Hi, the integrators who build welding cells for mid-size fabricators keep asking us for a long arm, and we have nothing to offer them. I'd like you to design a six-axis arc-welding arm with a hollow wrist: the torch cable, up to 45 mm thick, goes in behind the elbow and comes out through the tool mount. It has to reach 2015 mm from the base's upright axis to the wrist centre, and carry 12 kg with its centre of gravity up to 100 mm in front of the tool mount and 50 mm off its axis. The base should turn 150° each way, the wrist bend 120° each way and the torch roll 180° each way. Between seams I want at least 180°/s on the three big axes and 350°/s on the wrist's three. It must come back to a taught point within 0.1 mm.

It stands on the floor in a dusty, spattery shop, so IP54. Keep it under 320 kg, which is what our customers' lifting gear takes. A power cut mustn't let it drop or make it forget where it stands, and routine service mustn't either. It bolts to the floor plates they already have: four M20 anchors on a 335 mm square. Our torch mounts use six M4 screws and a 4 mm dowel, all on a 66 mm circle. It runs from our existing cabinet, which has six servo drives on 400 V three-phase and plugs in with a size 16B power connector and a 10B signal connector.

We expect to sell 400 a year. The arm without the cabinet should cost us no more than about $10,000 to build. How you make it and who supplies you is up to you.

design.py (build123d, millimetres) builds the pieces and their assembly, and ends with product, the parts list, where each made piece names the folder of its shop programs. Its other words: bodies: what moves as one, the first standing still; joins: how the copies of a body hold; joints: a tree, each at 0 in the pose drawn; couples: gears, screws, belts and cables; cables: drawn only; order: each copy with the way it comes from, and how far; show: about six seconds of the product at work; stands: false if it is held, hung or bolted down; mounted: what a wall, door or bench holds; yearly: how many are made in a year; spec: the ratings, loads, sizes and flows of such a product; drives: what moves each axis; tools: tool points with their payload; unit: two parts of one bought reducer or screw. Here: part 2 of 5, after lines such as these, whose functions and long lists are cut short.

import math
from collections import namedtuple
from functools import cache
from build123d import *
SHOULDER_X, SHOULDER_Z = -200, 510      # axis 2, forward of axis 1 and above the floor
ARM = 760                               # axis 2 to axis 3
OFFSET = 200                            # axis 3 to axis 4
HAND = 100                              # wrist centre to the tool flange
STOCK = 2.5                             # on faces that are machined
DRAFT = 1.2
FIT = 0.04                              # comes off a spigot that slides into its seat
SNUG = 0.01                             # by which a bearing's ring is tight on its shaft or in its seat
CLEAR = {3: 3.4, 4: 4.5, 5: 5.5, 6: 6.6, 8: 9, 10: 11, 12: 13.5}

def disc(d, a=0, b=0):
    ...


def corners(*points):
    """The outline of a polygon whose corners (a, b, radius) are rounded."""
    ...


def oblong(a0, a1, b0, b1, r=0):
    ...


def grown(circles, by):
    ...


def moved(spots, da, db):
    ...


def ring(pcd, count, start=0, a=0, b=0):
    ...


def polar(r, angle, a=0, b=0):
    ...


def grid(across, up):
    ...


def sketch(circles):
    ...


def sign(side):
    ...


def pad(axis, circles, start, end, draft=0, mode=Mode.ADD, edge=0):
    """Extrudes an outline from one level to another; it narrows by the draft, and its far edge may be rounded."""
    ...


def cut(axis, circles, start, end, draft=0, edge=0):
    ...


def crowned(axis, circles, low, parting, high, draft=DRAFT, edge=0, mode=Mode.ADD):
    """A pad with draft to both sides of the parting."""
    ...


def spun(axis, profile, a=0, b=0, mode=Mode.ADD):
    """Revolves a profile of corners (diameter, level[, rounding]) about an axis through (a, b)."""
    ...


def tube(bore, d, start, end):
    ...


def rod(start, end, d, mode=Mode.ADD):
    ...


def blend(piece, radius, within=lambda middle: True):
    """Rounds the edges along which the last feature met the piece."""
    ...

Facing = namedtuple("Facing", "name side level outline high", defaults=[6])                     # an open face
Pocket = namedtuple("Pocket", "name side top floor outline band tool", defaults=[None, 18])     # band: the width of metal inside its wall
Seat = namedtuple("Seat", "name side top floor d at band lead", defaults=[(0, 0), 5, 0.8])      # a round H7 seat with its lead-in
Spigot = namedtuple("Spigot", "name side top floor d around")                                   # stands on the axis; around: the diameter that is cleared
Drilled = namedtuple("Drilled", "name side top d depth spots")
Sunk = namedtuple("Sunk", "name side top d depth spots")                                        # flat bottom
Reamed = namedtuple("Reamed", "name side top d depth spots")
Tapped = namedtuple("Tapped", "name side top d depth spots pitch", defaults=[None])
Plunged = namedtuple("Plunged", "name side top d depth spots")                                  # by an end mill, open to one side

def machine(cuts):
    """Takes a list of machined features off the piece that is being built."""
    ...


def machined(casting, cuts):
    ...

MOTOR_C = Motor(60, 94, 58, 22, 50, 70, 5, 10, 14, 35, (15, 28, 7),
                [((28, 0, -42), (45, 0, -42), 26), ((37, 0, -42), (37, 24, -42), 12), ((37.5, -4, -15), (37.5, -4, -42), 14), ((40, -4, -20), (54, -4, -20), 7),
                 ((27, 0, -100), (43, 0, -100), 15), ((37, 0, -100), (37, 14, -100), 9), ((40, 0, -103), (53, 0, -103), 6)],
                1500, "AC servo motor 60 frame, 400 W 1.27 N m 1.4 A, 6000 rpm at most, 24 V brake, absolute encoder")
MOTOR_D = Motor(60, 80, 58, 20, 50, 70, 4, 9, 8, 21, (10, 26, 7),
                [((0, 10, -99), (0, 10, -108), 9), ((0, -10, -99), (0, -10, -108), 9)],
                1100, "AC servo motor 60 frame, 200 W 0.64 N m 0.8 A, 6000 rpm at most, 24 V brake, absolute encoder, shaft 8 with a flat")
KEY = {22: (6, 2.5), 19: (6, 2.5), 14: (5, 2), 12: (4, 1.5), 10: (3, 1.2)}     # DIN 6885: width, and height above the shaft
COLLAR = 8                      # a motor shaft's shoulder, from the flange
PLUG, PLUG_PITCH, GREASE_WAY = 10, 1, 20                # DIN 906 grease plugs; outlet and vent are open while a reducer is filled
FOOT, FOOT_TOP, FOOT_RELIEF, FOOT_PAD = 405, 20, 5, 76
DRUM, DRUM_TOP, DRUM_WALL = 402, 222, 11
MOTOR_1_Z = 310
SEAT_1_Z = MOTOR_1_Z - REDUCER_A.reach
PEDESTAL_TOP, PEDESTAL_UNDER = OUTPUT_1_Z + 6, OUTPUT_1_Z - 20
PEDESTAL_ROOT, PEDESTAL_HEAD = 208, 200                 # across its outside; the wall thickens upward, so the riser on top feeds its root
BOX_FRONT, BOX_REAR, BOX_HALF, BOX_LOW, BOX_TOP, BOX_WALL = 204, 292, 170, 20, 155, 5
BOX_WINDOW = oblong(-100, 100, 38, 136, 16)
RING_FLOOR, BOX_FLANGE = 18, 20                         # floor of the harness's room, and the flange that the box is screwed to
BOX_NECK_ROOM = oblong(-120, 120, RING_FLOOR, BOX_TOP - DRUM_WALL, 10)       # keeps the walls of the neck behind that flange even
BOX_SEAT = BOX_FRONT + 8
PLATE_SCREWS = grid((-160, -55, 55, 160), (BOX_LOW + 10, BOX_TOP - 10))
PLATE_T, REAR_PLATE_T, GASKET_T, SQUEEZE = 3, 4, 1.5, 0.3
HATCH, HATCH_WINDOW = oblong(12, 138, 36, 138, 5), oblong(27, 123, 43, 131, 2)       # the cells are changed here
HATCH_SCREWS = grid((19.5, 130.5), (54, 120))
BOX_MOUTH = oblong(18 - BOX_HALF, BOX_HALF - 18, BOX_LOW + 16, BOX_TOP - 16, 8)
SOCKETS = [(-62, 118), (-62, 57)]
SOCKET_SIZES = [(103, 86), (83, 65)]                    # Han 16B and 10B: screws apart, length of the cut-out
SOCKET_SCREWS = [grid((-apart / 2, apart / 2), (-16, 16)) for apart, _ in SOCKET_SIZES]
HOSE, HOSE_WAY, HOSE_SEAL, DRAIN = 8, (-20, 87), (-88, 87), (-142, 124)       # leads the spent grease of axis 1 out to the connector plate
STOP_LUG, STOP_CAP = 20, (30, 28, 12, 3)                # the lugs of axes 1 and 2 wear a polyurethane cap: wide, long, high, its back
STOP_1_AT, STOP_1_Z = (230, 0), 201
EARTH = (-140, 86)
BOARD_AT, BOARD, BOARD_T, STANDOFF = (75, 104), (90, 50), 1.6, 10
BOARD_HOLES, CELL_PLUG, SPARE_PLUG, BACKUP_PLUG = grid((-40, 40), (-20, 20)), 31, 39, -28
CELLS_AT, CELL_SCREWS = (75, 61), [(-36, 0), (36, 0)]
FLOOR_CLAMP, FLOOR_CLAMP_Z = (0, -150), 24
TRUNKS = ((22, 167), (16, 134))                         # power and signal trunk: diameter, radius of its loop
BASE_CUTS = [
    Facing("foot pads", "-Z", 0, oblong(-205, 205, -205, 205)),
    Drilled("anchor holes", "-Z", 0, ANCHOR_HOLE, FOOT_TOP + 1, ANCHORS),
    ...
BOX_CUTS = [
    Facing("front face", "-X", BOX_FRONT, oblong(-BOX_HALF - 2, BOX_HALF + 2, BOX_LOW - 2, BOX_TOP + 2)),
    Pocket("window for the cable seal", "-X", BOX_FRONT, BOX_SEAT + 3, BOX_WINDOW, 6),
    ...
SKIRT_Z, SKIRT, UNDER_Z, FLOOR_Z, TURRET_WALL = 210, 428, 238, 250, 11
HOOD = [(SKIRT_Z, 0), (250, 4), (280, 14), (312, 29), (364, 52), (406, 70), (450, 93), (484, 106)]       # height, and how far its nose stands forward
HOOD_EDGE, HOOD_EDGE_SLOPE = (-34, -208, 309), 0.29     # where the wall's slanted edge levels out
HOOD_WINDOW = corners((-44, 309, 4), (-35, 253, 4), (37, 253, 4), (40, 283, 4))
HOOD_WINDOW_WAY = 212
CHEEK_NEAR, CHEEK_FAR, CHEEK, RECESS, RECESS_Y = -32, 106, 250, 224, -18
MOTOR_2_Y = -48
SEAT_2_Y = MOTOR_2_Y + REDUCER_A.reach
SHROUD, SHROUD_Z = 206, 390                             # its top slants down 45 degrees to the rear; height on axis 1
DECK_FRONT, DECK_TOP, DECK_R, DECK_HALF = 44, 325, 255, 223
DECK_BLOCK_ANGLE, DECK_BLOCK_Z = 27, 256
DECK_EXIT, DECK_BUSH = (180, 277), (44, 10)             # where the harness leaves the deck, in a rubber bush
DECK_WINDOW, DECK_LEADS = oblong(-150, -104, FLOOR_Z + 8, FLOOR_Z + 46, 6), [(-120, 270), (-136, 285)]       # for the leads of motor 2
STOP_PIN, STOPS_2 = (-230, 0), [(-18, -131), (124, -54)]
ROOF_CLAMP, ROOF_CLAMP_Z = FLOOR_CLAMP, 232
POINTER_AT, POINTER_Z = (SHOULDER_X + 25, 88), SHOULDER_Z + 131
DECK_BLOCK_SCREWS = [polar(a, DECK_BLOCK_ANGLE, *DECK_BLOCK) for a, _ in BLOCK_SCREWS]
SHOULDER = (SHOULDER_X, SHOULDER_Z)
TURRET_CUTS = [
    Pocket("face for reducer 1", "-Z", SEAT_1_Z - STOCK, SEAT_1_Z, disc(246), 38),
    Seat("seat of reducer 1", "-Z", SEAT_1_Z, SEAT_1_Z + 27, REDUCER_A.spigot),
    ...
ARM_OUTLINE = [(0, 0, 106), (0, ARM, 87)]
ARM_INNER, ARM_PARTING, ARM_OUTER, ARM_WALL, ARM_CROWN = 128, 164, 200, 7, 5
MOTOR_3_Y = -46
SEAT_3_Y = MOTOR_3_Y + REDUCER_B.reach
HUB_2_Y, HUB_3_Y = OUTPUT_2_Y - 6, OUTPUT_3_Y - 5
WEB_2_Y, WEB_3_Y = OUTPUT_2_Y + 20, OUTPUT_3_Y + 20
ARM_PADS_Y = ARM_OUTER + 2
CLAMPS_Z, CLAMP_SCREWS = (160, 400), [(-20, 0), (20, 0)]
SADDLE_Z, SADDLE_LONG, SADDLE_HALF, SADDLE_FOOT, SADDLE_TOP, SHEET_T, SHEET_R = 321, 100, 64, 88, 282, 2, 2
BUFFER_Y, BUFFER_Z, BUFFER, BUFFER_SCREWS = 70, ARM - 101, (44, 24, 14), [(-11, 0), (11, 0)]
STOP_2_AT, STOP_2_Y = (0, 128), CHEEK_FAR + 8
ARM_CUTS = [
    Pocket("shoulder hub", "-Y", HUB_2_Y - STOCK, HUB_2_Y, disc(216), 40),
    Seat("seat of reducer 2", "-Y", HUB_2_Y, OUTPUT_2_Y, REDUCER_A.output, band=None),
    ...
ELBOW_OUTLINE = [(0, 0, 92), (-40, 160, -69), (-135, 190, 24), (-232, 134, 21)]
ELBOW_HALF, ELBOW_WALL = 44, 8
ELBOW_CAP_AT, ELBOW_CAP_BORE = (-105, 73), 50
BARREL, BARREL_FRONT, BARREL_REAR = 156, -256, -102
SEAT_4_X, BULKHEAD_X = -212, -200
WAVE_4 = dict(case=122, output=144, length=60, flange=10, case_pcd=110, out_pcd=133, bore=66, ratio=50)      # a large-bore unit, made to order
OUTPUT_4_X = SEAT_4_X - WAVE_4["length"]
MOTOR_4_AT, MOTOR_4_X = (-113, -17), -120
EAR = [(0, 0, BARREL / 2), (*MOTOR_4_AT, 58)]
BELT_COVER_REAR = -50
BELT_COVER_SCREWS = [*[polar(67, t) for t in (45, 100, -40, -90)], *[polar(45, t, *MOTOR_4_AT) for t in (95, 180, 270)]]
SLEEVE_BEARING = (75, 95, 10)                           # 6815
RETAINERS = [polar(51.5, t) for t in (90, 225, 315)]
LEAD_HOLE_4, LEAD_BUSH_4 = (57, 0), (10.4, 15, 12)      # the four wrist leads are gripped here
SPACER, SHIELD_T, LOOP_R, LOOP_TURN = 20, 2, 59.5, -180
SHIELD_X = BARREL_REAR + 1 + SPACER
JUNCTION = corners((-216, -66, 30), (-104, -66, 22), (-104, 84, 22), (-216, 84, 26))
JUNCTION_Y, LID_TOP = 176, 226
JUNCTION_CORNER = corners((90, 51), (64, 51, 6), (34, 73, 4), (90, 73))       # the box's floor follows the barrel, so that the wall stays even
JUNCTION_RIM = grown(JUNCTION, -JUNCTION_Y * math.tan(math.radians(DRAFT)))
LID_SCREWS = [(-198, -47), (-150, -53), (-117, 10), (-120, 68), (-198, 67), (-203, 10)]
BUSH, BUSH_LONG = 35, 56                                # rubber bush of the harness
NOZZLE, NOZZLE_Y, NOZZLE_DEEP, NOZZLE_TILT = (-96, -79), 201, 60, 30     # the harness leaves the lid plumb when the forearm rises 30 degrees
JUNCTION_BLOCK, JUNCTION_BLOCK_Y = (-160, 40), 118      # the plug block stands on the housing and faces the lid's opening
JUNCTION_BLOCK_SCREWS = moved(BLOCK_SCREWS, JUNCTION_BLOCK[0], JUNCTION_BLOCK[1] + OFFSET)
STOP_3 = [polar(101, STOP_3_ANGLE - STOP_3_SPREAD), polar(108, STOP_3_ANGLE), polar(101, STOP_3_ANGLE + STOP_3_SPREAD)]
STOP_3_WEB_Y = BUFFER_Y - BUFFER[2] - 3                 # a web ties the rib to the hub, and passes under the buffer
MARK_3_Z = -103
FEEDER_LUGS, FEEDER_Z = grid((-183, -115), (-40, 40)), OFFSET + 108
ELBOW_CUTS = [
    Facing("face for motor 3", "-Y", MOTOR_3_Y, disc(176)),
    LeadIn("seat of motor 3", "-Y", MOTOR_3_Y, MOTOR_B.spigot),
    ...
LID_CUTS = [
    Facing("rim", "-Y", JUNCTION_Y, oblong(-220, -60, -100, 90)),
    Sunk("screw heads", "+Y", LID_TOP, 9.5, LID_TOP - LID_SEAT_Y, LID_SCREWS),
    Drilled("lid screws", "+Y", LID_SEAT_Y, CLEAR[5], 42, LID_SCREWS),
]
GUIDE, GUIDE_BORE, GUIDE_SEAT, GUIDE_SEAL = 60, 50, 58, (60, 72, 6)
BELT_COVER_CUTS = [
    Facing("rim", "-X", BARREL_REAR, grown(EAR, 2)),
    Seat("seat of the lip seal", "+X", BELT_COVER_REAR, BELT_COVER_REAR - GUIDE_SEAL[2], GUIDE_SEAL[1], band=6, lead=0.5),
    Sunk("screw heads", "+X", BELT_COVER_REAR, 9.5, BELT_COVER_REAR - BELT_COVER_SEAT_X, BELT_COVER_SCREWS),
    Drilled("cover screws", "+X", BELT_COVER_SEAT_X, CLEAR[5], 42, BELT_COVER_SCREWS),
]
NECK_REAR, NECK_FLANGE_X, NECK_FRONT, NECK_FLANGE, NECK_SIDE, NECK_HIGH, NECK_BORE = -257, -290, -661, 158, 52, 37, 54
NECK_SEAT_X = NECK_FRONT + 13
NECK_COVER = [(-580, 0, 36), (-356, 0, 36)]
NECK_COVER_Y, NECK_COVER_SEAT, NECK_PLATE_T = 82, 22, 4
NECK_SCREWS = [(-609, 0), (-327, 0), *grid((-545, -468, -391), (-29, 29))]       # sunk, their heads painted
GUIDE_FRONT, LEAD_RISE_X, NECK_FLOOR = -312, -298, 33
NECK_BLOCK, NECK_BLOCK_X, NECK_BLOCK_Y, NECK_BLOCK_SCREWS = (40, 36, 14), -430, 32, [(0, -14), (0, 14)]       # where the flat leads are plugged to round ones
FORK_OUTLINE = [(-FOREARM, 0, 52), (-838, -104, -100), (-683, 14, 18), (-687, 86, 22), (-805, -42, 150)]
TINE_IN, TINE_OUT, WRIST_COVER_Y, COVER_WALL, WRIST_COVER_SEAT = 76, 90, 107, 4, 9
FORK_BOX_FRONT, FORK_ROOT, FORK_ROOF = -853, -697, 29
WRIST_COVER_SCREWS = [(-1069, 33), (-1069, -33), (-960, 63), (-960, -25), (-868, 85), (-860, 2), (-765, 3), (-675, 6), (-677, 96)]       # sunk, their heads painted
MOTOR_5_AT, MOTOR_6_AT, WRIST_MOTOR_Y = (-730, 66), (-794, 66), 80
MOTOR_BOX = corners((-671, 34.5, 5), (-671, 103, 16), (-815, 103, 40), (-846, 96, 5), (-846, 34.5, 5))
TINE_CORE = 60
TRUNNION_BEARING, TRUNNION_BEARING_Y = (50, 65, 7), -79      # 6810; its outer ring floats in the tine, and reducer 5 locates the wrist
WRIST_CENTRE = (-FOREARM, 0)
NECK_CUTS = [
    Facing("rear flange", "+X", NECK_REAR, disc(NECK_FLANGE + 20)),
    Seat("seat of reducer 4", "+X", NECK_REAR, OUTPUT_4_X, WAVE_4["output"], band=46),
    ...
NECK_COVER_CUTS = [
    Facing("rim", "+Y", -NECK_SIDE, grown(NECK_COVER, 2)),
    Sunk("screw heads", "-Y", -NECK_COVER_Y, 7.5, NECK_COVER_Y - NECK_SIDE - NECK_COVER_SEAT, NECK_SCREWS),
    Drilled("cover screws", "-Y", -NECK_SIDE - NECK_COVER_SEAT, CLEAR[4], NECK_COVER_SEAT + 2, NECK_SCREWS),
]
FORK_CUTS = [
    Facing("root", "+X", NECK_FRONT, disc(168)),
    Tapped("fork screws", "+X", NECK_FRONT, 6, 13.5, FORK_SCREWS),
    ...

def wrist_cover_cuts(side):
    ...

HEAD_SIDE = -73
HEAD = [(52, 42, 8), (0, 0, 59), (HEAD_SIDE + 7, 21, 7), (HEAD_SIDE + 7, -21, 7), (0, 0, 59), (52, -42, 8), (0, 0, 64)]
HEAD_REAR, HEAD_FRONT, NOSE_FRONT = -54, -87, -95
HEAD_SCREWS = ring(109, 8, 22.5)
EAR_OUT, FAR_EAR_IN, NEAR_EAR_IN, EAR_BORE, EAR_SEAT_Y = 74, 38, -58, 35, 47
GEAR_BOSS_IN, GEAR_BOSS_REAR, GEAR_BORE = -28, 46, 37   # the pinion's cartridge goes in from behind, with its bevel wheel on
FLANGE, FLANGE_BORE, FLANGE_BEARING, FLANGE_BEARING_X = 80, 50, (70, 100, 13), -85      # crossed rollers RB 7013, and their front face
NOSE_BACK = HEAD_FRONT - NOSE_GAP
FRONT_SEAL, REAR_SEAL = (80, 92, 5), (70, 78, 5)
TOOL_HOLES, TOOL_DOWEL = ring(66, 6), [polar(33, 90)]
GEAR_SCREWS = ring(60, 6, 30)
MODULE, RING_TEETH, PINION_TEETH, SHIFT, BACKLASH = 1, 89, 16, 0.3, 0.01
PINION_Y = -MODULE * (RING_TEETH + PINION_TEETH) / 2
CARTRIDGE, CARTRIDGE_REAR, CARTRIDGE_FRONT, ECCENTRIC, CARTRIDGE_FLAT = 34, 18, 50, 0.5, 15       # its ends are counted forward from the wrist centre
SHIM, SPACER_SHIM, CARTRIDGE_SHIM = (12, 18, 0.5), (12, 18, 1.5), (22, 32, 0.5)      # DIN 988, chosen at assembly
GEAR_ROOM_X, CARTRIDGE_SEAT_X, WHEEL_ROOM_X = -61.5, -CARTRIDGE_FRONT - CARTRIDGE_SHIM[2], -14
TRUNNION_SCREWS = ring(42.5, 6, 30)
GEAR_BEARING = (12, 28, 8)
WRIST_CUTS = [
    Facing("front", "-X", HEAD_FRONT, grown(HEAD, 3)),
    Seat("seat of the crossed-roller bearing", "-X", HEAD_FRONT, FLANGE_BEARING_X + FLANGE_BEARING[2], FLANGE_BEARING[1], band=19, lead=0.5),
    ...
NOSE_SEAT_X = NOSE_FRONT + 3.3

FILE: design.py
NOSE_CUTS = [
    Facing("back", "+X", FLANGE_BEARING_X, grown(HEAD, 3)),
    Spigot("spigot", "+X", FLANGE_BEARING_X, NOSE_BACK, FLANGE_BEARING[1] - FIT, 158),
    Facing("front", "-X", NOSE_FRONT, grown(HEAD, 3)),
    Seat("seat of the lip seal", "-X", NOSE_FRONT, NOSE_FRONT + FRONT_SEAL[2], FRONT_SEAL[1], band=8, lead=0.5),
    Seat("bore", "-X", NOSE_FRONT + FRONT_SEAL[2], FLANGE_BEARING_X + 1, 88, lead=0),
    Sunk("screw heads", "-X", NOSE_FRONT, 6, NOSE_SEAT_X - NOSE_FRONT, HEAD_SCREWS),
    Drilled("cover screws", "-X", NOSE_SEAT_X, CLEAR[3], 7, HEAD_SCREWS),
]


# ---------------------------------------------------------------- castings
def lean_in(height):
    return height * math.tan(math.radians(DRAFT))


@cache
def base_casting():
    foot, top = oblong(-FOOT / 2, FOOT / 2, -FOOT / 2, FOOT / 2, 8), DRUM_TOP + STOCK
    rim = DRUM - 2 * lean_in(top - FOOT_TOP)
    with BuildPart() as base:
        spun("Z", [(0, FOOT_RELIEF), (600, FOOT_RELIEF), (600, FOOT_TOP), (DRUM, FOOT_TOP, 9), (rim, top), (0, top)])
        pad("Z", foot, FOOT_RELIEF, top + 1, DRAFT, Mode.INTERSECT)
        for a, b in grid((-1, 1), (-1, 1)):
            pad("Z", oblong(a * FOOT_PAD, a * FOOT / 2, b * FOOT_PAD, b * FOOT / 2, 8), FOOT_RELIEF, -STOCK, 3)
        pad("Z", oblong(100, BOX_FRONT + STOCK + 2, -134, 134, 6), FOOT_TOP - 4, BOX_TOP, DRAFT, edge=3)
        blend(base, 2.5, lambda p: p.X < 190)
        cut("X", oblong(-150, 150, 0, 170), BOX_FRONT + STOCK, BOX_FRONT + 10)
        pad("Y", corners((190, 160), (244, 160, 5), (244, 188, 2), (190, 188)), -18, 18)       # stop of axis 1
        pad("Y", corners((190, 186), (244, 186), (244, STOP_1_Z, 2), (190, STOP_1_Z)), -STOP_LUG / 2, STOP_LUG / 2)
        # the ring-shaped room in which the harness rolls, round the pedestal of reducer 1
        spun("Z", [(PEDESTAL_ROOT, RING_FLOOR, 8), (DRUM - 2 * DRUM_WALL, RING_FLOOR, 8), (rim - 2 * DRUM_WALL, top + 1), (0, top + 1),
                   (0, PEDESTAL_TOP + STOCK), (PEDESTAL_HEAD, PEDESTAL_TOP + STOCK, 2)], mode=Mode.SUBTRACT)
        spun("Z", [(0, -5), (188, -5), (160, PEDESTAL_UNDER - STOCK, 4), (0, PEDESTAL_UNDER - STOCK)], mode=Mode.SUBTRACT)
        cut("X", BOX_WINDOW, BOX_FRONT + 10, 150)
        cut("X", BOX_NECK_ROOM, 125, BOX_FRONT - BOX_FLANGE, edge=6)
        pad("Z", disc(38, *FLOOR_CLAMP), 17, FLOOR_CLAMP_Z + STOCK, 5)
    return base.part


def make_base():
    return machined(base_casting(), BASE_CUTS)


@cache
def connector_box_casting():
    outside = oblong(-BOX_HALF, BOX_HALF, BOX_LOW, BOX_TOP, 5)
    with BuildPart() as box:
        pad("X", outside, BOX_REAR + STOCK, BOX_FRONT - STOCK, DRAFT)
        cut("X", oblong(BOX_WALL - BOX_HALF, BOX_HALF - BOX_WALL, BOX_LOW + BOX_WALL, BOX_TOP - BOX_WALL, 8), BOX_REAR - 18, BOX_SEAT + 1.5, DRAFT, 3)
        cut("X", BOX_MOUTH, BOX_REAR + 5, BOX_REAR - 19)
        cut("X", grown(BOX_WINDOW, -STOCK), BOX_FRONT - 5, BOX_SEAT + 3)
    return box.part


def make_connector_box():
    return machined(connector_box_casting(), BOX_CUTS)


def hood(wall, mode=Mode.ADD):
    """The turret's wall, which sweeps forward from the skirt to the shoulder."""
    loft([Plane((-1.3 * nose, 0, z)) * sketch(disc(SKIRT - 0.6 * nose - 2 * wall)) for z, nose in HOOD], mode=mode)


def above_the_hood(lower=0):
    """What lies over the slanted edges of the hood."""
    x, y, z = HOOD_EDGE
    with BuildPart() as air:
        pad("Z", oblong(-400, 300, -300, CHEEK_NEAR + 4), z - lower, 600)
        split(bisect_by=Plane((x, y, z - lower), z_dir=(HOOD_EDGE_SLOPE, -HOOD_EDGE_SLOPE, 1)))
    return air.part


@cache
def turret_casting():
    slant = corners((-130, SHROUD_Z + 130), (120, SHROUD_Z - 120), (120, 600), (-130, 600))
    with BuildPart() as pocket:
        hood(TURRET_WALL)
        pad("Z", oblong(-400, 300, -300, CHEEK_FAR - TURRET_WALL), FLOOR_Z, 600, mode=Mode.INTERSECT)
    with BuildPart() as skirt:
        spun("Z", [(0, SKIRT_Z), (SKIRT + 4, SKIRT_Z), (SKIRT + 4, FLOOR_Z, 4), (0, FLOOR_Z)])
        cut("Z", oblong(-300, DECK_FRONT - 6, -300, CHEEK_FAR - 6), 200, 260)
    with BuildPart() as deck:
        spun("Z", [(0, FLOOR_Z - 4), (2 * DECK_R - 18, FLOOR_Z - 4, 8), (2 * DECK_R, DECK_TOP, 2), (0, DECK_TOP)])
        pad("Z", oblong(DECK_FRONT, 300, 2 - DECK_HALF, DECK_HALF - 8, 8), 200, 340, mode=Mode.INTERSECT)
        cut("Y", corners((30, HOOD_EDGE[2]), (66, HOOD_EDGE[2], 12), (84, 330), (30, 330)), -230, -DECK_HALF + 18)
    with BuildPart() as deck_room:
        spun("Z", [(SHROUD, FLOOR_Z + 3, 5), (2 * DECK_R - 34, FLOOR_Z + 3, 5), (2 * DECK_R - 20, DECK_TOP - 11, 5), (SHROUD, DECK_TOP - 11, 5)])
        pad("Z", oblong(DECK_FRONT + 10, 300, 18 - DECK_HALF, DECK_HALF - 17, 8), 200, 340, mode=Mode.INTERSECT)
    with BuildPart() as shroud:
        pad("Z", disc(SHROUD), FLOOR_Z - 6, 500)
        cut("Y", slant, -110, 110)
    wide = CHEEK - 2 * 0.025 * CHEEK_FAR
    with BuildPart() as turret:
        hood(0)
        pad("Z", [(*STOP_PIN, 18), (STOP_PIN[0] + 30, 0, 22)], SKIRT_Z, 345)       # boss of the stop screw
        blend(turret, 7, lambda p: p.Z > SKIRT_Z + 1)
        pad("Y", [(-46, 243, 17), (-46, 291, 17)], -180, -DECK_HALF - STOCK, 3)
        blend(turret, 4)
        add(pocket.part, mode=Mode.SUBTRACT)
        pad("Z", oblong(-400, DECK_FRONT + 4, -300, CHEEK_FAR - 1), 200, 600, mode=Mode.INTERSECT)
        add(above_the_hood(), mode=Mode.SUBTRACT)
        cut("Y", slant, 0, 110)
        with BuildSketch(Plane((0, 0, 0), x_dir=(*polar(1, HOOD_WINDOW_WAY + 90), 0), z_dir=(*polar(1, HOOD_WINDOW_WAY), 0)).offset(170)):
            add(sketch(HOOD_WINDOW))
        extrude(amount=90, mode=Mode.SUBTRACT)
        add(skirt.part)
        add(deck.part)
        add(deck_room.part, mode=Mode.SUBTRACT)
        add(shroud.part)
        spun("Z", [(0, MOTOR_1_Z - 4), (SHROUD - 22, MOTOR_1_Z - 4, 3), (SHROUD - 22, 520), (0, 520)], mode=Mode.SUBTRACT)
        pad("Z", oblong(-67, 67, -67, 67, 24), MOTOR_1_Z - 5, MOTOR_1_Z + STOCK)
        # shoulder barrel, with the ribbed recess for motor 2
        spun("Y", [(0, RECESS_Y), (RECESS - 4, RECESS_Y, 4), (RECESS, CHEEK_NEAR, 2),
                   (CHEEK - 2, CHEEK_NEAR, 4), (CHEEK, 0), (wide, CHEEK_FAR, 2), (0, CHEEK_FAR)], *SHOULDER)
        pad("Y", moved(oblong(-73, 73, -73, 73, 8), *SHOULDER), RECESS_Y + 1, MOTOR_2_Y - STOCK, 3, edge=3)
        for across, out in grid((-28, 28), (-1, 1)):
            for rib in ([(across, out * 60, 9), (across, out * 90, 9)], [(out * 60, across, 9), (out * 90, across, 9)]):
                pad("Y", moved(rib, *SHOULDER), RECESS_Y + 1, CHEEK_NEAR - 2, 5, edge=3)
        pad("Z", oblong(SHOULDER_X + 6, SHOULDER_X + 64, 72, 102, 3), SHOULDER_Z + 100, POINTER_Z + STOCK)
        for a, b in STOPS_2:                                    # stops of axis 2
            pad("Y", moved(oblong(a - 17, a + 17, b - 12, b + 12, 3), *SHOULDER), CHEEK_FAR - 8, ARM_INNER - 3, 2)
        pad("Y", [(46, 243, 17), (46, 291, 17)], -197, -DECK_HALF - STOCK, 3)     # rear side pad, and the lug above it
        pad("Y", corners((48, 320), (121, 320), (121, 344, 2), (109, 356, 2), (60, 356, 2), (48, 344, 2)), -160, -140)
        # rooms and cable ways
        spun("Z", [(0, 190), (SKIRT - 22, 190), (SKIRT - 22, UNDER_Z, 6), (0, UNDER_Z)], mode=Mode.SUBTRACT)
        spun("Z", [(0, SEAT_1_Z - STOCK), (234, SEAT_1_Z - STOCK, 2), (238, UNDER_Z + 2), (0, UNDER_Z + 2)])
        spun("Z", [(0, 190), (181, 190), (181, 236, 4), (164, 246, 4), (164, MOTOR_1_Z - 27, 6),
                   (105, MOTOR_1_Z - 27), (105, 320), (0, 320)], mode=Mode.SUBTRACT)
        spun("Y", [(0, -60), (105, -60), (105, -24), (120, -4, 4), (200, -4, 8), (200, 26, 6), (181, 30),
                   (181, SEAT_2_Y + STOCK), (219, SEAT_2_Y + STOCK), (219, 120), (0, 120)], *SHOULDER, mode=Mode.SUBTRACT)
        pad("Z", disc(38, *ROOF_CLAMP), UNDER_Z + 1, ROOF_CLAMP_Z - STOCK, 5)
        cut("Z", corners((100, -96, 12), (166, -110, 12), (201, -30, 30), (199, 30, 12), (122, 30, 12), (122, -30, 30)), UNDER_Z - 1, FLOOR_Z + 5)
        cut("Z", corners((128, -111, 14), (192, -106, 20), (223, -40, 40), (223, 40, 40), (200, 109, 14), (128, 111, 10)), DECK_TOP - 13, DECK_TOP + 1)
        cut("X", DECK_WINDOW, DECK_FRONT - 2, DECK_FRONT + 14)
        cut("X", disc(DECK_BUSH[0] - 2, *DECK_EXIT), DECK_FRONT - 12, DECK_FRONT + 12)
        for at in DECK_BLOCK_SCREWS:
            pad("Z", disc(18, *at), FLOOR_Z, DECK_BLOCK_Z + STOCK, 3)
    return turret.part


def make_turret():
    return machined(turret_casting(), TURRET_CUTS)


@cache
def lower_arm_casting():
    with BuildPart() as room:
        crowned("Y", grown(ARM_OUTLINE, -ARM_WALL), ARM_INNER + ARM_WALL, ARM_PARTING, ARM_OUTER - ARM_WALL, ARM_CROWN, 5)
        cut("Y", disc(180), 100, 210)
        cut("Y", disc(140, 0, ARM), 100, 210)
        pad("Y", oblong(-120, 120, 40, ARM - 30), 100, 210, mode=Mode.INTERSECT)
    with BuildPart() as arm:
        crowned("Y", ARM_OUTLINE, ARM_INNER, ARM_PARTING, ARM_OUTER, ARM_CROWN, 10)
        pad("Y", disc(208), ARM_PARTING - 10, HUB_2_Y - STOCK, DRAFT)
        pad("Y", disc(164, 0, ARM), ARM_PARTING - 22, HUB_3_Y - STOCK, DRAFT)
        blend(arm, 8, lambda p: p.Y < ARM_INNER + 1 and p.Z < ARM - 40)
        pad("Y", oblong(-27, 27, BUFFER_Z - 13, BUFFER_Z + 16, 6), ARM_INNER + 1, BUFFER_Y - STOCK, 2)      # stop of axis 3
        blend(arm, 5, lambda p: p.Z < BUFFER_Z - 10)
        pad("Y", oblong(-25, 25, BUFFER_Z, BUFFER_Z + 34, 6), ARM_INNER + 1, HUB_3_Y + 2, 2)
        pad("Y", oblong(-STOP_LUG / 2, STOP_LUG / 2, 98, 142, 3), ARM_INNER + 1, STOP_2_Y, DRAFT)           # stop of axis 2
        for z in CLAMPS_Z:
            pad("Y", oblong(-38, 38, z - 17, z + 17, 6), ARM_OUTER - 1, ARM_PADS_Y + STOCK, 5)
        for side in (-1, 1):
            pad("Y", oblong(side * 60, side * 89, SADDLE_Z - 52, SADDLE_Z + 52, 6), ARM_OUTER - 6, ARM_PADS_Y + STOCK, 5)
        add(room.part, mode=Mode.SUBTRACT)
        cut("Y", disc(162), ARM_OUTER + 1, WEB_2_Y + STOCK - 0.5, 2, 3)
        cut("Y", disc(120, 0, ARM), ARM_OUTER + 1, WEB_3_Y + STOCK - 0.5, 2, 3)
        for start, end in ((50, 110), (ARM - 40, ARM - 90)):    # the core's ways out
            cut("Z", oblong(-34, 34, ARM_PARTING - 20, ARM_PARTING + 20, 12), start, end)
    return arm.part


def make_lower_arm():
    return machined(lower_arm_casting(), ARM_CUTS)


@cache
def elbow_casting():
    with BuildPart() as neck_room:
        crowned("Y", grown(ELBOW_OUTLINE, -ELBOW_WALL), ELBOW_WALL - ELBOW_HALF, 0, ELBOW_HALF - ELBOW_WALL, edge=4)
        spun("Y", [(0, -50), (176, -50), (176, -28), (116, -28, 5), (116, 20, 5), (176, 20), (176, 50), (0, 50)], mode=Mode.SUBTRACT)
        cut("X", disc(BARREL - 2, 0, OFFSET), BARREL_FRONT - 9, BARREL_REAR)
    with BuildPart() as elbow:
        crowned("Y", ELBOW_OUTLINE, -ELBOW_HALF, 0, ELBOW_HALF, edge=10)
        pad("X", disc(BARREL, 0, OFFSET), BARREL_FRONT - STOCK, BARREL_REAR - 5)
        blend(elbow, 5, lambda p: p.X < BARREL_REAR - 8)
        pad("Y", moved(JUNCTION, 0, OFFSET), 0, JUNCTION_Y + STOCK, DRAFT)
        pad("X", moved(EAR, 0, OFFSET), BARREL_REAR + STOCK, BARREL_REAR - 10, edge=3)
        for end in STOP_3[::2]:                                 # stop of axis 3
            pad("Y", [(*end, 12), (*STOP_3[1], 8)], 0, BUFFER_Y - 3, DRAFT)
        pad("Y", [*[(*at, 7) for at in STOP_3], *disc(152)], 0, STOP_3_WEB_Y, DRAFT)
        add(neck_room.part, mode=Mode.SUBTRACT)
        pad("X", moved(grown(EAR, -7), 0, OFFSET), BARREL_REAR - 9, MOTOR_4_X + 1, edge=2)
        pad("X", moved(oblong(-31.5, 31.5, -31.5, 31.5, 5), MOTOR_4_AT[0], MOTOR_4_AT[1] + OFFSET), MOTOR_4_X + 2, MOTOR_4_X - STOCK)
        pad("Y", disc(167), 2 - ELBOW_HALF, MOTOR_3_Y - STOCK, 5)
        pad("Y", disc(72, *ELBOW_CAP_AT), 6 - ELBOW_HALF, MOTOR_3_Y - STOCK, 5)
        pad("Y", disc(167), ELBOW_HALF - 2, SEAT_3_Y + STOCK, 3)
        pad("Y", oblong(-18, 18, MARK_3_Z, -86, 3), 0, 42, 2)   # zero mark of axis 3
        pad("X", corners((38, OFFSET - 60), (118, OFFSET - 60), (38, OFFSET - 108)), -182, -170, edge=2.5)       # rib under the junction box
        for x in sorted({x for x, _ in FEEDER_LUGS}):
            pad("Z", [(x, -40, 10.5), (x, 40, 10.5)], OFFSET + 55, FEEDER_Z + STOCK)
        pad("Y", oblong(BARREL_FRONT + 1, BARREL_FRONT + 16, OFFSET - 18, OFFSET + 8, 3), -70, -81, 5)      # zero mark of axis 4
        pad("Y", oblong(BARREL_FRONT + 1, BARREL_FRONT + 28, OFFSET + 30, OFFSET + 40, 3), -62, -79, 5)
        # rooms
        spun("Y", [(0, -60), (90, -60), (90, -26), (100, -24), (100, 26, 3), (125, 30, 3), (125, 70), (0, 70)], mode=Mode.SUBTRACT)
        spun("X", [(0, -270), (117, -270), (117, SEAT_4_X - STOCK), (94, SEAT_4_X - STOCK),
                   (94, BULKHEAD_X + 1.5), (138, BULKHEAD_X + 1.5, 5), (138, BARREL_REAR - 15, 5),
                   (89, BARREL_REAR - 15), (89, -90), (0, -90)], 0, OFFSET, Mode.SUBTRACT)
        cut("Y", moved(grown(JUNCTION, -10), 0, OFFSET), JUNCTION_Y - 16, 82, edge=5)
        cut("Y", moved(grown(JUNCTION, -20), 0, OFFSET), JUNCTION_Y + 5, JUNCTION_Y - 17)
        cut("Y", [(*at, 17) for at in JUNCTION_BLOCK_SCREWS], JUNCTION_Y + 5, JUNCTION_Y - 17)
        cut("Y", oblong(-194, -121, OFFSET - 40, OFFSET + 24, 12), 40, 90)
        cut("X", moved(JUNCTION_CORNER, 0, OFFSET), -196, -122)
        for at in JUNCTION_BLOCK_SCREWS:
            pad("Y", disc(18, *at), 80, JUNCTION_BLOCK_Y + STOCK, 3)
        cut("Z", oblong(-192, -124, -30, 30, 10), 112, 150)
        cut("Y", disc(ELBOW_CAP_BORE - 5, *ELBOW_CAP_AT), -55, -30)
        cut("X", disc(MOTOR_C.spigot - 3, MOTOR_4_AT[0], MOTOR_4_AT[1] + OFFSET), -130, -90)
    return elbow.part


def make_elbow_housing():
    return machined(elbow_casting(), ELBOW_CUTS)


def cover_shell(axis, outline, rim, top, wall, edge, screws, boss, draft=2):
    """A cover that is open at its rim, with a boss for each screw."""
    out = math.copysign(1, top - rim)
    with BuildPart() as room:
        pad(axis, grown(outline, -wall), rim - out * (STOCK + 1), top - out * wall, draft, edge=max(edge - wall, 2))
        for at in screws:
            at_wall, radius = sketch(grown(outline, 2)).outer_wire().closest_points(at)[0], boss / 2 + 0.03 * abs(top - rim)
            cut(axis, [(*at, radius), (at_wall.X, at_wall.Y, radius + 2)], top, rim - out * (STOCK + 2), 1.5)
    pad(axis, outline, rim - out * STOCK, top, draft, edge=edge)
    return room.part

def nozzle_plane(depth=0):
    return Plane((NOZZLE[0], NOZZLE_Y, NOZZLE[1]), x_dir=(0, 1, 0), z_dir=(*polar(1, NOZZLE_TILT - 90)[:1], 0, polar(1, NOZZLE_TILT - 90)[1])).offset(-depth)


@cache
def junction_lid_casting():
    spout = corners(*[(*polar(depth, NOZZLE_TILT + 90, *polar(across, NOZZLE_TILT, *NOZZLE)), 5) for across, depth in ((-25, 0), (25, 0), (25, 62), (-25, 62))])
    with BuildPart() as lid:
        room = cover_shell("Y", JUNCTION_RIM, JUNCTION_Y, LID_TOP, 5, 9, LID_SCREWS, 15, DRAFT)
        pad("Y", spout, JUNCTION_Y - STOCK, LID_TOP - 2, DRAFT, edge=3)
        add(room, mode=Mode.SUBTRACT)
    return lid.part


def make_junction_lid():
    with BuildPart() as lid:
        add(junction_lid_casting())
        machine(LID_CUTS)
        rod(nozzle_plane(-3).origin, nozzle_plane(NOZZLE_DEEP).origin, BUSH, Mode.SUBTRACT)
    return lid.part


@cache
def belt_cover_casting():
    with BuildPart() as rib:                                    # guides the loop of the wrist leads
        spun("X", [(2 * LOOP_R, BELT_COVER_REAR - 4), (2 * LOOP_R + 1, SHIELD_X + 3),
                   (2 * LOOP_R + 9, SHIELD_X + 3), (2 * LOOP_R + 10, BELT_COVER_REAR - 4)])
        pad("X", corners((0, 0), polar(80, 100), (-80, 80), (-80, -80), polar(80, -90)), BARREL_REAR, BELT_COVER_REAR, mode=Mode.INTERSECT)
    with BuildPart() as cover:
        add(cover_shell("X", EAR, BARREL_REAR, BELT_COVER_REAR, 5, 9, BELT_COVER_SCREWS, 13, DRAFT), mode=Mode.SUBTRACT)
        add(rib.part)
        pad("X", disc(82), BELT_COVER_REAR - 4, BELT_COVER_REAR - 8, 5)
        cut("X", disc(GUIDE + 5), BELT_COVER_REAR - 9, BELT_COVER_REAR + 1, 2)
    return cover.part


def make_belt_cover():
    return machined(belt_cover_casting(), BELT_COVER_CUTS)


@cache
def neck_casting():
    with BuildPart() as neck:
        spun("X", [(0, NECK_REAR + STOCK), (NECK_FLANGE, NECK_REAR + STOCK), (NECK_FLANGE, NECK_FLANGE_X, 4),
                   (82, NECK_FLANGE_X - 2, 10), (82, NECK_SEAT_X + STOCK, 3),
                   (NECK_FLANGE + 2, NECK_SEAT_X + 1.5, 3), (NECK_FLANGE + 2, NECK_FRONT - STOCK), (0, NECK_FRONT - STOCK)])
        waist = corners((NECK_FLANGE_X + 8, -47, 3), (NECK_FLANGE_X + 8, 47, 3), (-305, 47, 20),
                        (-345, NECK_HIGH + 1, 60), (-560, NECK_HIGH + 1, 60), (-590, 47, 20), (NECK_FRONT + 4, 47, 3),
                        (NECK_FRONT + 4, -47, 3), (-590, -47, 20), (-560, -NECK_HIGH - 1, 60), (-345, -NECK_HIGH - 1, 60), (-305, -47, 20))
        crowned("Y", waist, 1 - NECK_SIDE, 0, NECK_SIDE - 1, edge=2.5)
        blend(neck, 5, lambda p: p.X > NECK_FLANGE_X - 20)
        for out in (-1, 1):
            pad("Y", grown(NECK_COVER, 0.4), out * (NECK_SIDE - 4), out * (NECK_SIDE + STOCK), DRAFT)
            crowned("Y", corners((-440, out * 30, 2), (NECK_FLANGE_X + 6, out * 30, 2), (NECK_FLANGE_X + 6, out * 77, 2)), -6, 0, 6, 3, 1.4)
        pad("Y", oblong(NECK_REAR - 15, NECK_REAR - 1, -18, 8, 3), -70, -82, 5)       # zero mark of axis 4
        pad("Y", oblong(NECK_REAR - 26, NECK_REAR - 1, 24, 46, 4), -60, -80, 5)
        # the bore for the torch cable, and the ways for the wrist leads
        spun("X", [(0, -240), (139, -240), (139, OUTPUT_4_X + STOCK, 3), (NECK_BORE, OUTPUT_4_X + STOCK), (NECK_BORE, -680), (0, -680)], mode=Mode.SUBTRACT)
        for out in (-1, 1):
            cut("Y", grown(NECK_COVER, -13), out * (NECK_SIDE + 4), out * NECK_FLOOR, 3, 3)
        pad("Y", oblong(NECK_BLOCK_X - 21, NECK_BLOCK_X + 21, -18.5, 18.5, 4), NECK_FLOOR - 1, NECK_BLOCK_Y + STOCK, 5)
        cut("X", oblong(20, 42, -12, 12, 4), OUTPUT_4_X + 4, LEAD_RISE_X)
        cut("X", oblong(NECK_FLOOR + 0.5, 42, -12, 12, 4), LEAD_RISE_X + 1, -352)
    return neck.part


def make_forearm_neck():
    return machined(neck_casting(), NECK_CUTS)


@cache
def neck_cover_casting():
    with BuildPart() as cover:
        add(cover_shell("Y", NECK_COVER, -NECK_SIDE, -NECK_COVER_Y, COVER_WALL, 2, NECK_SCREWS, 11, DRAFT), mode=Mode.SUBTRACT)
    return cover.part


def make_neck_cover():
    return machined(neck_cover_casting(), NECK_COVER_CUTS)


@cache
def fork_casting():
    with BuildPart() as gusset:
        pad("X", disc(160), FORK_ROOT + 1, -885)
        pad("Y", corners((FORK_ROOT + 2, 5), (-885, 5), (-885, -8), (FORK_ROOT + 2, -62)), 45, 85, mode=Mode.INTERSECT)
    hollow = corners((-62, -100), (52, -100), (52, FORK_ROOF, 14), (-62, FORK_ROOF, 22))
    with BuildPart() as cup:
        spun("X", [(0, FORK_ROOT - 2), (144, FORK_ROOT - 2), (136, FORK_ROOT + 12, 6), (0, FORK_ROOT + 12)])
        pad("X", hollow, FORK_ROOT - 3, FORK_ROOT + 14, mode=Mode.INTERSECT)
    with BuildPart() as fork:
        crowned("Y", grown(FORK_OUTLINE, lean_in(TINE_OUT)), -TINE_OUT - STOCK, 0, TINE_OUT + STOCK)
        spun("X", [(0, NECK_FRONT + STOCK), (160, NECK_FRONT + STOCK), (160, FORK_ROOT, 2), (0, FORK_ROOT)])
        add(gusset.part)
        cut("Z", oblong(-1150, FORK_BOX_FRONT, -TINE_IN, TINE_IN, 22), -70, 120)
        cut("X", hollow, FORK_BOX_FRONT - 30, FORK_ROOT)
        add(cup.part, mode=Mode.SUBTRACT)
        pad("Y", corners((-682, -50), (-682, FORK_ROOF + 2), (-728, FORK_ROOF + 2), (-724, -44, 6)), 56, 30, 2, edge=3)       # duct of the wrist leads
        cut("X", disc(NECK_BORE), NECK_FRONT + 5, FORK_ROOT)
        # motor box
        cut("Y", MOTOR_BOX, -70, 70)
        cut("Z", oblong(-700, -671, 35, 62, 5), 40, 0, edge=3)
        for out, at in ((1, MOTOR_5_AT), (-1, MOTOR_6_AT)):
            cut("Y", moved(oblong(-34, 34, -31.5, 31.5, 5), *at), out * 65, out * 100)
        cut("Y", disc(TINE_CORE, *WRIST_CENTRE), -100, 100)
    return fork.part


def make_fork():
    return machined(fork_casting(), FORK_CUTS)


@cache
def wrist_cover_casting(side):
    with BuildPart() as cover:
        add(cover_shell("Y", FORK_OUTLINE, sign(side) * TINE_OUT, sign(side) * WRIST_COVER_Y, COVER_WALL, 3, WRIST_COVER_SCREWS, 11), mode=Mode.SUBTRACT)
    return cover.part


def make_near_wrist_cover():
    return machined(wrist_cover_casting("-Y"), wrist_cover_cuts("-Y"))


def make_far_wrist_cover():
    return machined(wrist_cover_casting("+Y"), wrist_cover_cuts("+Y"))


@cache
def wrist_casting():
    with BuildPart() as wrist:
        pad("X", HEAD, HEAD_FRONT - STOCK, HEAD_REAR, edge=4)
        pad("Y", disc(96), EAR_OUT + STOCK, FAR_EAR_IN, edge=4)
        pad("Y", oblong(HEAD_REAR - 6, 0, -38, 38), 58, FAR_EAR_IN + 3)
        pad("Y", disc(100), -EAR_OUT - STOCK, NEAR_EAR_IN, edge=4)
        rear = GEAR_BOSS_REAR + STOCK - 6
        pad("Y", [(HEAD_REAR, 12, 13), (HEAD_REAR, -12, 13), (0, 0, 29), (rear, -17, 6), (rear, 17, 6), (0, 0, 29)], HEAD_SIDE, GEAR_BOSS_IN, edge=3)
        for out in (-1, 1):                                     # zero marks of axis 6
            pad("Z", oblong(HEAD_FRONT, HEAD_REAR - 8, -32, -20, 2), out * 40, out * 57, DRAFT)
        cut("X", disc(67), HEAD_FRONT - 5, HEAD_REAR + 1)
        # room of the bevel gears
        cut("X", disc(CARTRIDGE - 5, PINION_Y, 0), CARTRIDGE_SEAT_X + STOCK, GEAR_BOSS_REAR + 10)
        cut("Y", disc(EAR_BORE - 8), -80, GEAR_BOSS_IN + 3)
    return wrist.part


def make_wrist_body():
    return machined(wrist_casting(), WRIST_CUTS)


@cache
def wrist_nose_casting():
    with BuildPart() as nose:
        pad("X", HEAD, FLANGE_BEARING_X + STOCK, NOSE_FRONT - STOCK, DRAFT)
        cut("X", disc(83), NOSE_FRONT - 3, FLANGE_BEARING_X + 3, 2)
    return nose.part


def make_wrist_nose():
    return machined(wrist_nose_casting(), NOSE_CUTS)


# ---------------------------------------------------------------- turned pieces (each along its own z)
def steps(start, *lands, chamfer=0.4, bore=False):
    """The line (diameter, z) along a stepped shaft or bore, from lands (diameter, where it ends), with its edges broken."""
    line, air = [], 1e3 if bore else 0
    sizes, into = [air, *(d for d, _ in lands), air], -1 if bore else 1
    for k, (d, end) in enumerate(lands):
        for z, way, next_to in ((start, 1, sizes[k]), (end, -1, sizes[k + 2])):
            c = min(chamfer, (d - next_to) * into / 4, (end - start) / 4) if d else 0
            line += ([(d - 2 * c * into, z), (d, z + way * c)] if c > 0.1 else [(d, z)])[::way]
        start = end
    return line


Turned = namedtuple("Turned", "outside inside groove", defaults=[None])      # groove: root diameter, where it begins, width
Belt = namedtuple("Belt", "pitch cord groove sunk flare thick wide")       # HTD: the cords lie "cord" above the pulley's tips
BELT_5M, BELT_3M = Belt(5, 0.572, 3, 0.7, 4, 1.7, 9), Belt(3, 0.381, 2, 0.25, 2.5, 1.2, 9)
TEETH_4, TEETH_5, TEETH_6 = (38, 54), (30, 30), (18, 72)             # motor pulley, driven pulley
BELT_4_X, WRIST_BELT_Y = BARREL_REAR + 8, TINE_OUT + 1               # where the pulleys' teeth begin
PULLEY_4_WIDE, WRIST_PULLEY_WIDE = 10, 9.6
BEND_KEY_PLAY = 0.06                                                 # keyway D10, for the key that comes fitted to reducer 5
SHAFT_END, SHAFT_SHOULDER = 6.7, -2                                  # from the teeth of a driven wrist pulley


def tips(belt, teeth):
    return round(teeth * belt.pitch / math.pi - 2 * belt.cord, 1)


def grooves(belt, teeth, side, top, wide):
    """Each groove is a round root with a wider mouth, which lets the belt's tooth roll in."""
    return [Plunged("groove mouths", side, top, belt.flare, wide, ring(tips(belt, teeth) + 1, teeth)),
            Plunged("groove roots", side, top, belt.groove, wide, ring(tips(belt, teeth) - 2 * belt.sunk, teeth))]


CAP_O_RING, SNAP_RING = (ELBOW_CAP_BORE - 3, 2), (73.4, 78, 1.5)
ELBOW_CAP = Turned(steps(-10, (ELBOW_CAP_BORE + 0.09, 0), (68, 4), (37, 7), chamfer=0.8), steps(-10, (0, 1), (24, 7), bore=True), (CAP_O_RING[0], -7, 2.65))
SLEEVE_PILOT, SLEEVE_FRONT, SLEEVE_DOGS = 74, SEAT_4_X + 4.5 - BARREL_REAR, (10, 5)
SLEEVE_TEETH = BELT_4_X - BARREL_REAR
SLEEVE = Turned(steps(SLEEVE_FRONT, (SLEEVE_PILOT - FIT, -14), (SLEEVE_BEARING[0] + SNUG, 0), (81, SLEEVE_TEETH - 2),
                      (90, SLEEVE_TEETH), (tips(BELT_5M, TEETH_4[1]), SLEEVE_TEETH + PULLEY_4_WIDE)),
                steps(SLEEVE_FRONT, (WAVE_4["bore"], SLEEVE_TEETH + PULLEY_4_WIDE), bore=True), (SNAP_RING[0], -SLEEVE_BEARING[2] - 1.6, 1.6))
SLEEVE_CUTS = [*grooves(BELT_5M, TEETH_4[1], "+Z", SLEEVE_TEETH + PULLEY_4_WIDE, PULLEY_4_WIDE),
               Pocket("driving slots", "-Z", SLEEVE_FRONT, SLEEVE_FRONT + SLEEVE_DOGS[1],
                      oblong(-44, 44, -SLEEVE_DOGS[0] / 2, SLEEVE_DOGS[0] / 2, 3.4), tool=6)]
GUIDE_LENGTH, GUIDE_FLOOR = BELT_COVER_REAR + 4 - GUIDE_FRONT, 26.1
GUIDE_TUBE = Turned(steps(0, (GUIDE_SEAT + 0.09, OUTPUT_4_X - GUIDE_FRONT), (GUIDE, GUIDE_LENGTH), chamfer=0.6),
                    steps(0, (GUIDE_BORE, GUIDE_LENGTH), chamfer=0.6, bore=True))
GUIDE_CUTS = [Pocket("groove for the wrist leads", "+X", GUIDE / 2, GUIDE_FLOOR, oblong(-9, 9, LEAD_RISE_X - GUIDE_FRONT, GUIDE_LENGTH - 11, 5.4), tool=10),
              Pocket("mouth of the groove", "+X", GUIDE / 2, GUIDE_FLOOR, oblong(-18, 0, GUIDE_LENGTH - 34, GUIDE_LENGTH - 11, 5.4), tool=10)]
PULLEY_4_TEETH = BELT_4_X - MOTOR_4_X
MOTOR_4_PULLEY = Turned(steps(COLLAR, (24, PULLEY_4_TEETH), (tips(BELT_5M, TEETH_4[0]), PULLEY_4_TEETH + PULLEY_4_WIDE),
                              (66, PULLEY_4_TEETH + PULLEY_4_WIDE + 2)),
                        steps(COLLAR, (MOTOR_C.shaft, MOTOR_C.shaft_length + 0.3), (20, PULLEY_4_TEETH + PULLEY_4_WIDE + 2), bore=True))
MOTOR_4_PULLEY_CUTS = grooves(BELT_5M, TEETH_4[0], "-Z", PULLEY_4_TEETH, PULLEY_4_WIDE)
SMALL_COLLAR, SMALL_TEETH = 4, WRIST_BELT_Y - WRIST_MOTOR_Y
SMALL_SCREW = (SMALL_COLLAR + SMALL_TEETH) / 2
WRIST_SHAFT = 12


def collar(teeth):
    return round(tips(BELT_3M, teeth) + 4)


def motor_pulley(teeth):
    top = SMALL_TEETH + WRIST_PULLEY_WIDE
    return Turned(steps(SMALL_COLLAR, (collar(teeth), SMALL_TEETH), (tips(BELT_3M, teeth), top), chamfer=0.3),
                  steps(SMALL_COLLAR, (MOTOR_D.shaft, top), chamfer=0.3, bore=True))


def motor_pulley_cuts(teeth):
    return [*grooves(BELT_3M, teeth, "+Z", SMALL_TEETH + WRIST_PULLEY_WIDE, WRIST_PULLEY_WIDE),
            Tapped("set screw", "+X", collar(teeth) / 2, 4, collar(teeth) / 2 - 2.5, [(0, SMALL_SCREW)])]


def wrist_pulley(teeth):
    top = WRIST_PULLEY_WIDE + 1.6
    return Turned(steps(SHAFT_SHOULDER, (20, 0), (tips(BELT_3M, teeth), WRIST_PULLEY_WIDE), (collar(teeth), top), chamfer=0.3),
                  steps(SHAFT_SHOULDER, (WRIST_SHAFT, SHAFT_END + 0.3), (17, top), chamfer=0.3, bore=True))


def wrist_pulley_cuts(teeth):
    return grooves(BELT_3M, teeth, "-Z", 0, WRIST_PULLEY_WIDE)


TRUNNION_SEAT, TRUNNION_PILOT, TRUNNION_TOP, BEARING_SHOULDER = 11.2, -2.5, 15, 24


def bearing_pair(start, end):
    """Where the two bearings of a gear shaft begin, in a bore that runs from start to end."""
    return start, end - GEAR_BEARING[2]


SHAFT_BEARINGS, PINION_BEARINGS = bearing_pair(EAR_OUT + TRUNNION_PILOT, EAR_OUT + TRUNNION_TOP), bearing_pair(CARTRIDGE_REAR, CARTRIDGE_FRONT)
TRUNNION = Turned(steps(TRUNNION_PILOT, (EAR_BORE - FIT / 2, 0), (TRUNNION_BEARING[0] + SNUG, 12), (55, TRUNNION_TOP)),
                  steps(TRUNNION_PILOT, (GEAR_BEARING[1] - SNUG, TRUNNION_PILOT + GEAR_BEARING[2]), (BEARING_SHOULDER, TRUNNION_TOP - GEAR_BEARING[2]),
                        (GEAR_BEARING[1] - SNUG, TRUNNION_TOP), chamfer=0.3, bore=True))
TRUNNION_CUTS = [Sunk("screw heads", "+Z", TRUNNION_TOP, 6, TRUNNION_TOP - TRUNNION_SEAT, TRUNNION_SCREWS),
                 Drilled("screws", "+Z", TRUNNION_SEAT, CLEAR[3], TRUNNION_SEAT + 0.5, TRUNNION_SCREWS)]
# The end screw draws a driven pulley against its shoulder, so that its key doesn't hammer; the bevel wheel is keyed and pressed on.
WHEEL_BORE, WHEEL_TIGHT, WHEEL_HUB, WHEEL_HUB_END, PINION_BACK = 10, 0.025, 18, CARTRIDGE_REAR - SHIM[2], SHAFT_BEARINGS[0] - SHIM[2]
KEY_AT, KEY_LONG, WHEEL_KEY_AT, WHEEL_KEY_LONG = WRIST_BELT_Y + 2.4, 8, 12.5, 8


def key_floor(shaft):
    return shaft / 2 + KEY[shaft][1] - KEY[shaft][0]


def key_seat(side, shaft, at, long):
    wide = KEY[shaft][0]
    return Pocket("key seat", side, sign(side) * shaft / 2, sign(side) * key_floor(shaft),
                  [(0, at + out * (long - wide) / 2, wide / 2) for out in (-1, 1)], tool=wide - 0.5)


PINION_CARTRIDGE = Turned(steps(CARTRIDGE_REAR, (CARTRIDGE - FIT / 2, CARTRIDGE_FRONT)), steps(CARTRIDGE_REAR, (BEARING_SHOULDER, CARTRIDGE_FRONT), bore=True))
PINION_CARTRIDGE_CUTS = [
    *[Seat("seat of a bearing", side, end, end - sign(side) * GEAR_BEARING[2], GEAR_BEARING[1] - SNUG, (0, -ECCENTRIC), lead=0.3)
      for side, end in (("-Z", CARTRIDGE_REAR), ("+Z", CARTRIDGE_FRONT))],
    Pocket("flat", "+Y", CARTRIDGE / 2, CARTRIDGE_FLAT, oblong(-13, 13, CARTRIDGE_REAR + 11, CARTRIDGE_FRONT - 11, 3.4), tool=6)]
PINION_FACE, RING_FACE = (62.5, 71.5), (63, 71)
PINION_SHAFT = Turned(steps(7.2, (WHEEL_BORE + WHEEL_TIGHT, WHEEL_HUB_END), (GEAR_BEARING[0] + SNUG, CARTRIDGE_FRONT),
                            (14, PINION_FACE[0]), (MODULE * (PINION_TEETH + 2 + 2 * SHIFT), PINION_FACE[1]), chamfer=0.3), None)
PINION_SHAFT_CUTS = [key_seat("-X", WHEEL_BORE, WHEEL_KEY_AT, WHEEL_KEY_LONG)]
BEARING_6_REAR, GEAR_SEAT = -FLANGE_BEARING_X - FLANGE_BEARING[2], 60.5
RING_GEAR = Turned(steps(56, (REAR_SEAL[0], RING_FACE[0]), (MODULE * (RING_TEETH + 2 - 2 * SHIFT), RING_FACE[1]),
                         (79, BEARING_6_REAR), (FLANGE_BEARING[0], BEARING_6_REAR + 4), chamfer=0.3),
                   steps(56, (FLANGE_BORE, BEARING_6_REAR + 4), bore=True))
RING_GEAR_CUTS = [Sunk("screw heads", "-Z", 56, 7.5, GEAR_SEAT - 56, GEAR_SCREWS), Drilled("screws", "-Z", GEAR_SEAT, CLEAR[4], 17, GEAR_SCREWS)]
FLANGE_REAR = BEARING_6_REAR + 4.2
TOOL_FLANGE = Turned(steps(FLANGE_REAR, (FLANGE_BEARING[0], -FLANGE_BEARING_X), (FLANGE - 1, 1 - FLANGE_BEARING_X), (FLANGE, HAND), chamfer=0.6),
                     steps(FLANGE_REAR, (FLANGE_BORE, HAND - 1.5), (57, HAND), chamfer=0.5, bore=True))
TOOL_FLANGE_CUTS = [Tapped("gear screws", "-Z", FLANGE_REAR, 4, 10.5, GEAR_SCREWS),
                    Tapped("tool screws", "+Z", HAND, 4, 8, TOOL_HOLES), Reamed("tool dowel", "+Z", HAND, 4, 5, TOOL_DOWEL)]


def blank(shape):
    first, last = shape.outside[0][1], shape.outside[-1][1]
    inside = shape.inside or [(0, first), (0, last)]
    spun("Z", [*shape.outside, *[p for p in inside[::-1] if p != (0, first)], *[(0, first)] * ((0, first) in inside)])
    if shape.groove:
        root, start, wide = shape.groove
        spun("Z", tube(root, root + 6, start, start + wide), mode=Mode.SUBTRACT)


def keyway_top(shaft):
    return shaft / 2 + KEY[shaft][1] + 0.2


def turned(shape, cuts=(), keyed=0, play=0):
    with BuildPart() as piece:
        blank(shape)
        machine(cuts)
        if keyed:
            half = (KEY[keyed][0] + play) / 2
            cut("Z", oblong(0, keyway_top(keyed), -half, half), shape.outside[0][1] - 1, shape.outside[-1][1] + 1)
    return piece.part


def flank(teeth, shift, radius, module=MODULE, backlash=BACKLASH):
    """Half the angle that an involute tooth takes up at a radius."""
    pressure, base = math.radians(20), module * teeth / 2 * math.cos(math.radians(20))
    roll = math.acos(min(base / radius, 1))
    thick = module * (math.pi / 2 + 2 * shift * math.tan(pressure)) - backlash
    return thick / (module * teeth) + math.tan(pressure) - pressure - math.tan(roll) + roll


def cut_teeth(teeth, shift, start, end):
    root, top = MODULE * (teeth / 2 + shift - 1.25), MODULE * (teeth / 2 + shift + 1.1)
    base = max(MODULE * teeth / 2 * math.cos(math.radians(20)), root + 0.2)
    gap = [[Vector(*polar(r, side * math.degrees(math.pi / teeth - flank(teeth, shift, r)))) for r in (root, base, (base + top) / 2, top)] for side in (1, -1)]
    edges = [*[Edge.make_line(*g[:2]) for g in gap], *[Edge.make_three_point_arc(*g[1:]) for g in gap],
             *[Edge.make_three_point_arc(gap[0][k], (r, 0), gap[1][k]) for k, r in ((0, root), (3, top))]]
    space = Solid.extrude(Pos(0, 0, start) * Face(Wire(edges)), (0, 0, end - start))
    add([Rot(0, 0, 360 * (k + 0.5) / teeth) * space for k in range(teeth)], mode=Mode.SUBTRACT)


def make_elbow_cap():
    return turned(ELBOW_CAP)


def make_pulley_sleeve():
    return turned(SLEEVE, SLEEVE_CUTS)


def make_guide_tube():
    return turned(GUIDE_TUBE, GUIDE_CUTS)


def make_motor_4_pulley():
    return turned(MOTOR_4_PULLEY, MOTOR_4_PULLEY_CUTS, MOTOR_C.shaft)


def make_wrist_motor_pulley():
    return turned(motor_pulley(TEETH_6[0]), motor_pulley_cuts(TEETH_6[0]))


def make_bend_motor_pulley():
    return turned(motor_pulley(TEETH_5[0]), motor_pulley_cuts(TEETH_5[0]))


def make_axis_5_pulley():
    return turned(wrist_pulley(TEETH_5[1]), wrist_pulley_cuts(TEETH_5[1]), WRIST_SHAFT, BEND_KEY_PLAY)


def make_axis_6_pulley():
    return turned(wrist_pulley(TEETH_6[1]), wrist_pulley_cuts(TEETH_6[1]), WRIST_SHAFT)


def make_trunnion():
    return turned(TRUNNION, TRUNNION_CUTS)


def make_pinion_cartridge():
    return turned(PINION_CARTRIDGE, PINION_CARTRIDGE_CUTS)


def make_pinion_shaft():
    with BuildPart() as shaft:
        blank(PINION_SHAFT)
        machine(PINION_SHAFT_CUTS)
        cut_teeth(PINION_TEETH, SHIFT, PINION_FACE[0] - 0.5, PINION_FACE[1] + 0.5)
    return shaft.part


def make_ring_gear():
    with BuildPart() as gear:
        blank(RING_GEAR)
        machine(RING_GEAR_CUTS)
        cut_teeth(RING_TEETH, -SHIFT, RING_FACE[0] - 0.5, RING_FACE[1] + 0.5)
    return gear.part


def make_tool_flange():
    return turned(TOOL_FLANGE, TOOL_FLANGE_CUTS)


# ---------------------------------------------------------------- sheet pieces (flat ones lie on z = 0)
Plate = namedtuple("Plate", "thick outline windows cuts", defaults=[()])
STANDOFF_HOLE, CLINCH_HOLE, LEADS = 4.2, 6.4, (12, 7)       # LEADS: power and encoder lead of motors 1 and 2
SOCKET_HOLES = [s for at, spots in zip(SOCKETS, SOCKET_SCREWS) for s in moved(spots, *at)]
CONNECTOR_PLATE = Plate(REAR_PLATE_T, oblong(-BOX_HALF, BOX_HALF, BOX_LOW, BOX_TOP, 5),
                        [*[disc(CLEAR[5], *s) for s in PLATE_SCREWS],
                         *[moved(oblong(-long / 2, long / 2, -17.5, 17.5, 2), *at) for at, (_, long) in zip(SOCKETS, SOCKET_SIZES)],
                         disc(CLEAR[6], *EARTH), HATCH_WINDOW],
                        [Tapped("socket and hatch screws", "+Z", REAR_PLATE_T, 4, 6, SOCKET_HOLES + HATCH_SCREWS),
                         Tapped("drain coupling", "+Z", REAR_PLATE_T, PLUG, 7, [DRAIN], PLUG_PITCH)])
HATCH_PLATE = Plate(REAR_PLATE_T, HATCH, [disc(CLEAR[4], *s) for s in HATCH_SCREWS],
                    [Tapped("cell screws", "+Z", REAR_PLATE_T, 4, 6, moved(CELL_SCREWS, *CELLS_AT)),
                     Drilled("standoffs", "+Z", REAR_PLATE_T, STANDOFF_HOLE, 5, moved(BOARD_HOLES, *BOARD_AT))])
HATCH_GASKET = Plate(GASKET_T, HATCH, [HATCH_WINDOW, *HATCH_PLATE.windows])
SHIELD = Plate(SHIELD_T, [(0, 0, LOOP_R - 2.5), (*LEAD_HOLE_4, 12)], [disc(GUIDE + 7), disc(17, *LEAD_HOLE_4), *[disc(CLEAR[4], *s) for s in RETAINERS]])
GASKET = Plate(GASKET_T, CONNECTOR_PLATE.outline, [BOX_MOUTH, *[disc(CLEAR[5], *s) for s in PLATE_SCREWS]])
# The fitter slits these two seals from each hole to the edge, so that they go over leads that have their plugs on; the slits close in the window.
CABLE_SEAL = Plate(8, grown(BOX_WINDOW, 1.2), [*[disc(d - 1.6, *at) for (d, _), at in zip(TRUNKS, SOCKETS)], disc(HOSE - 0.8, *HOSE_SEAL)])
DECK_SEAL = Plate(5, grown(DECK_WINDOW, 1.5), [disc(d - 0.8, *at) for d, at in zip(LEADS, DECK_LEADS)])
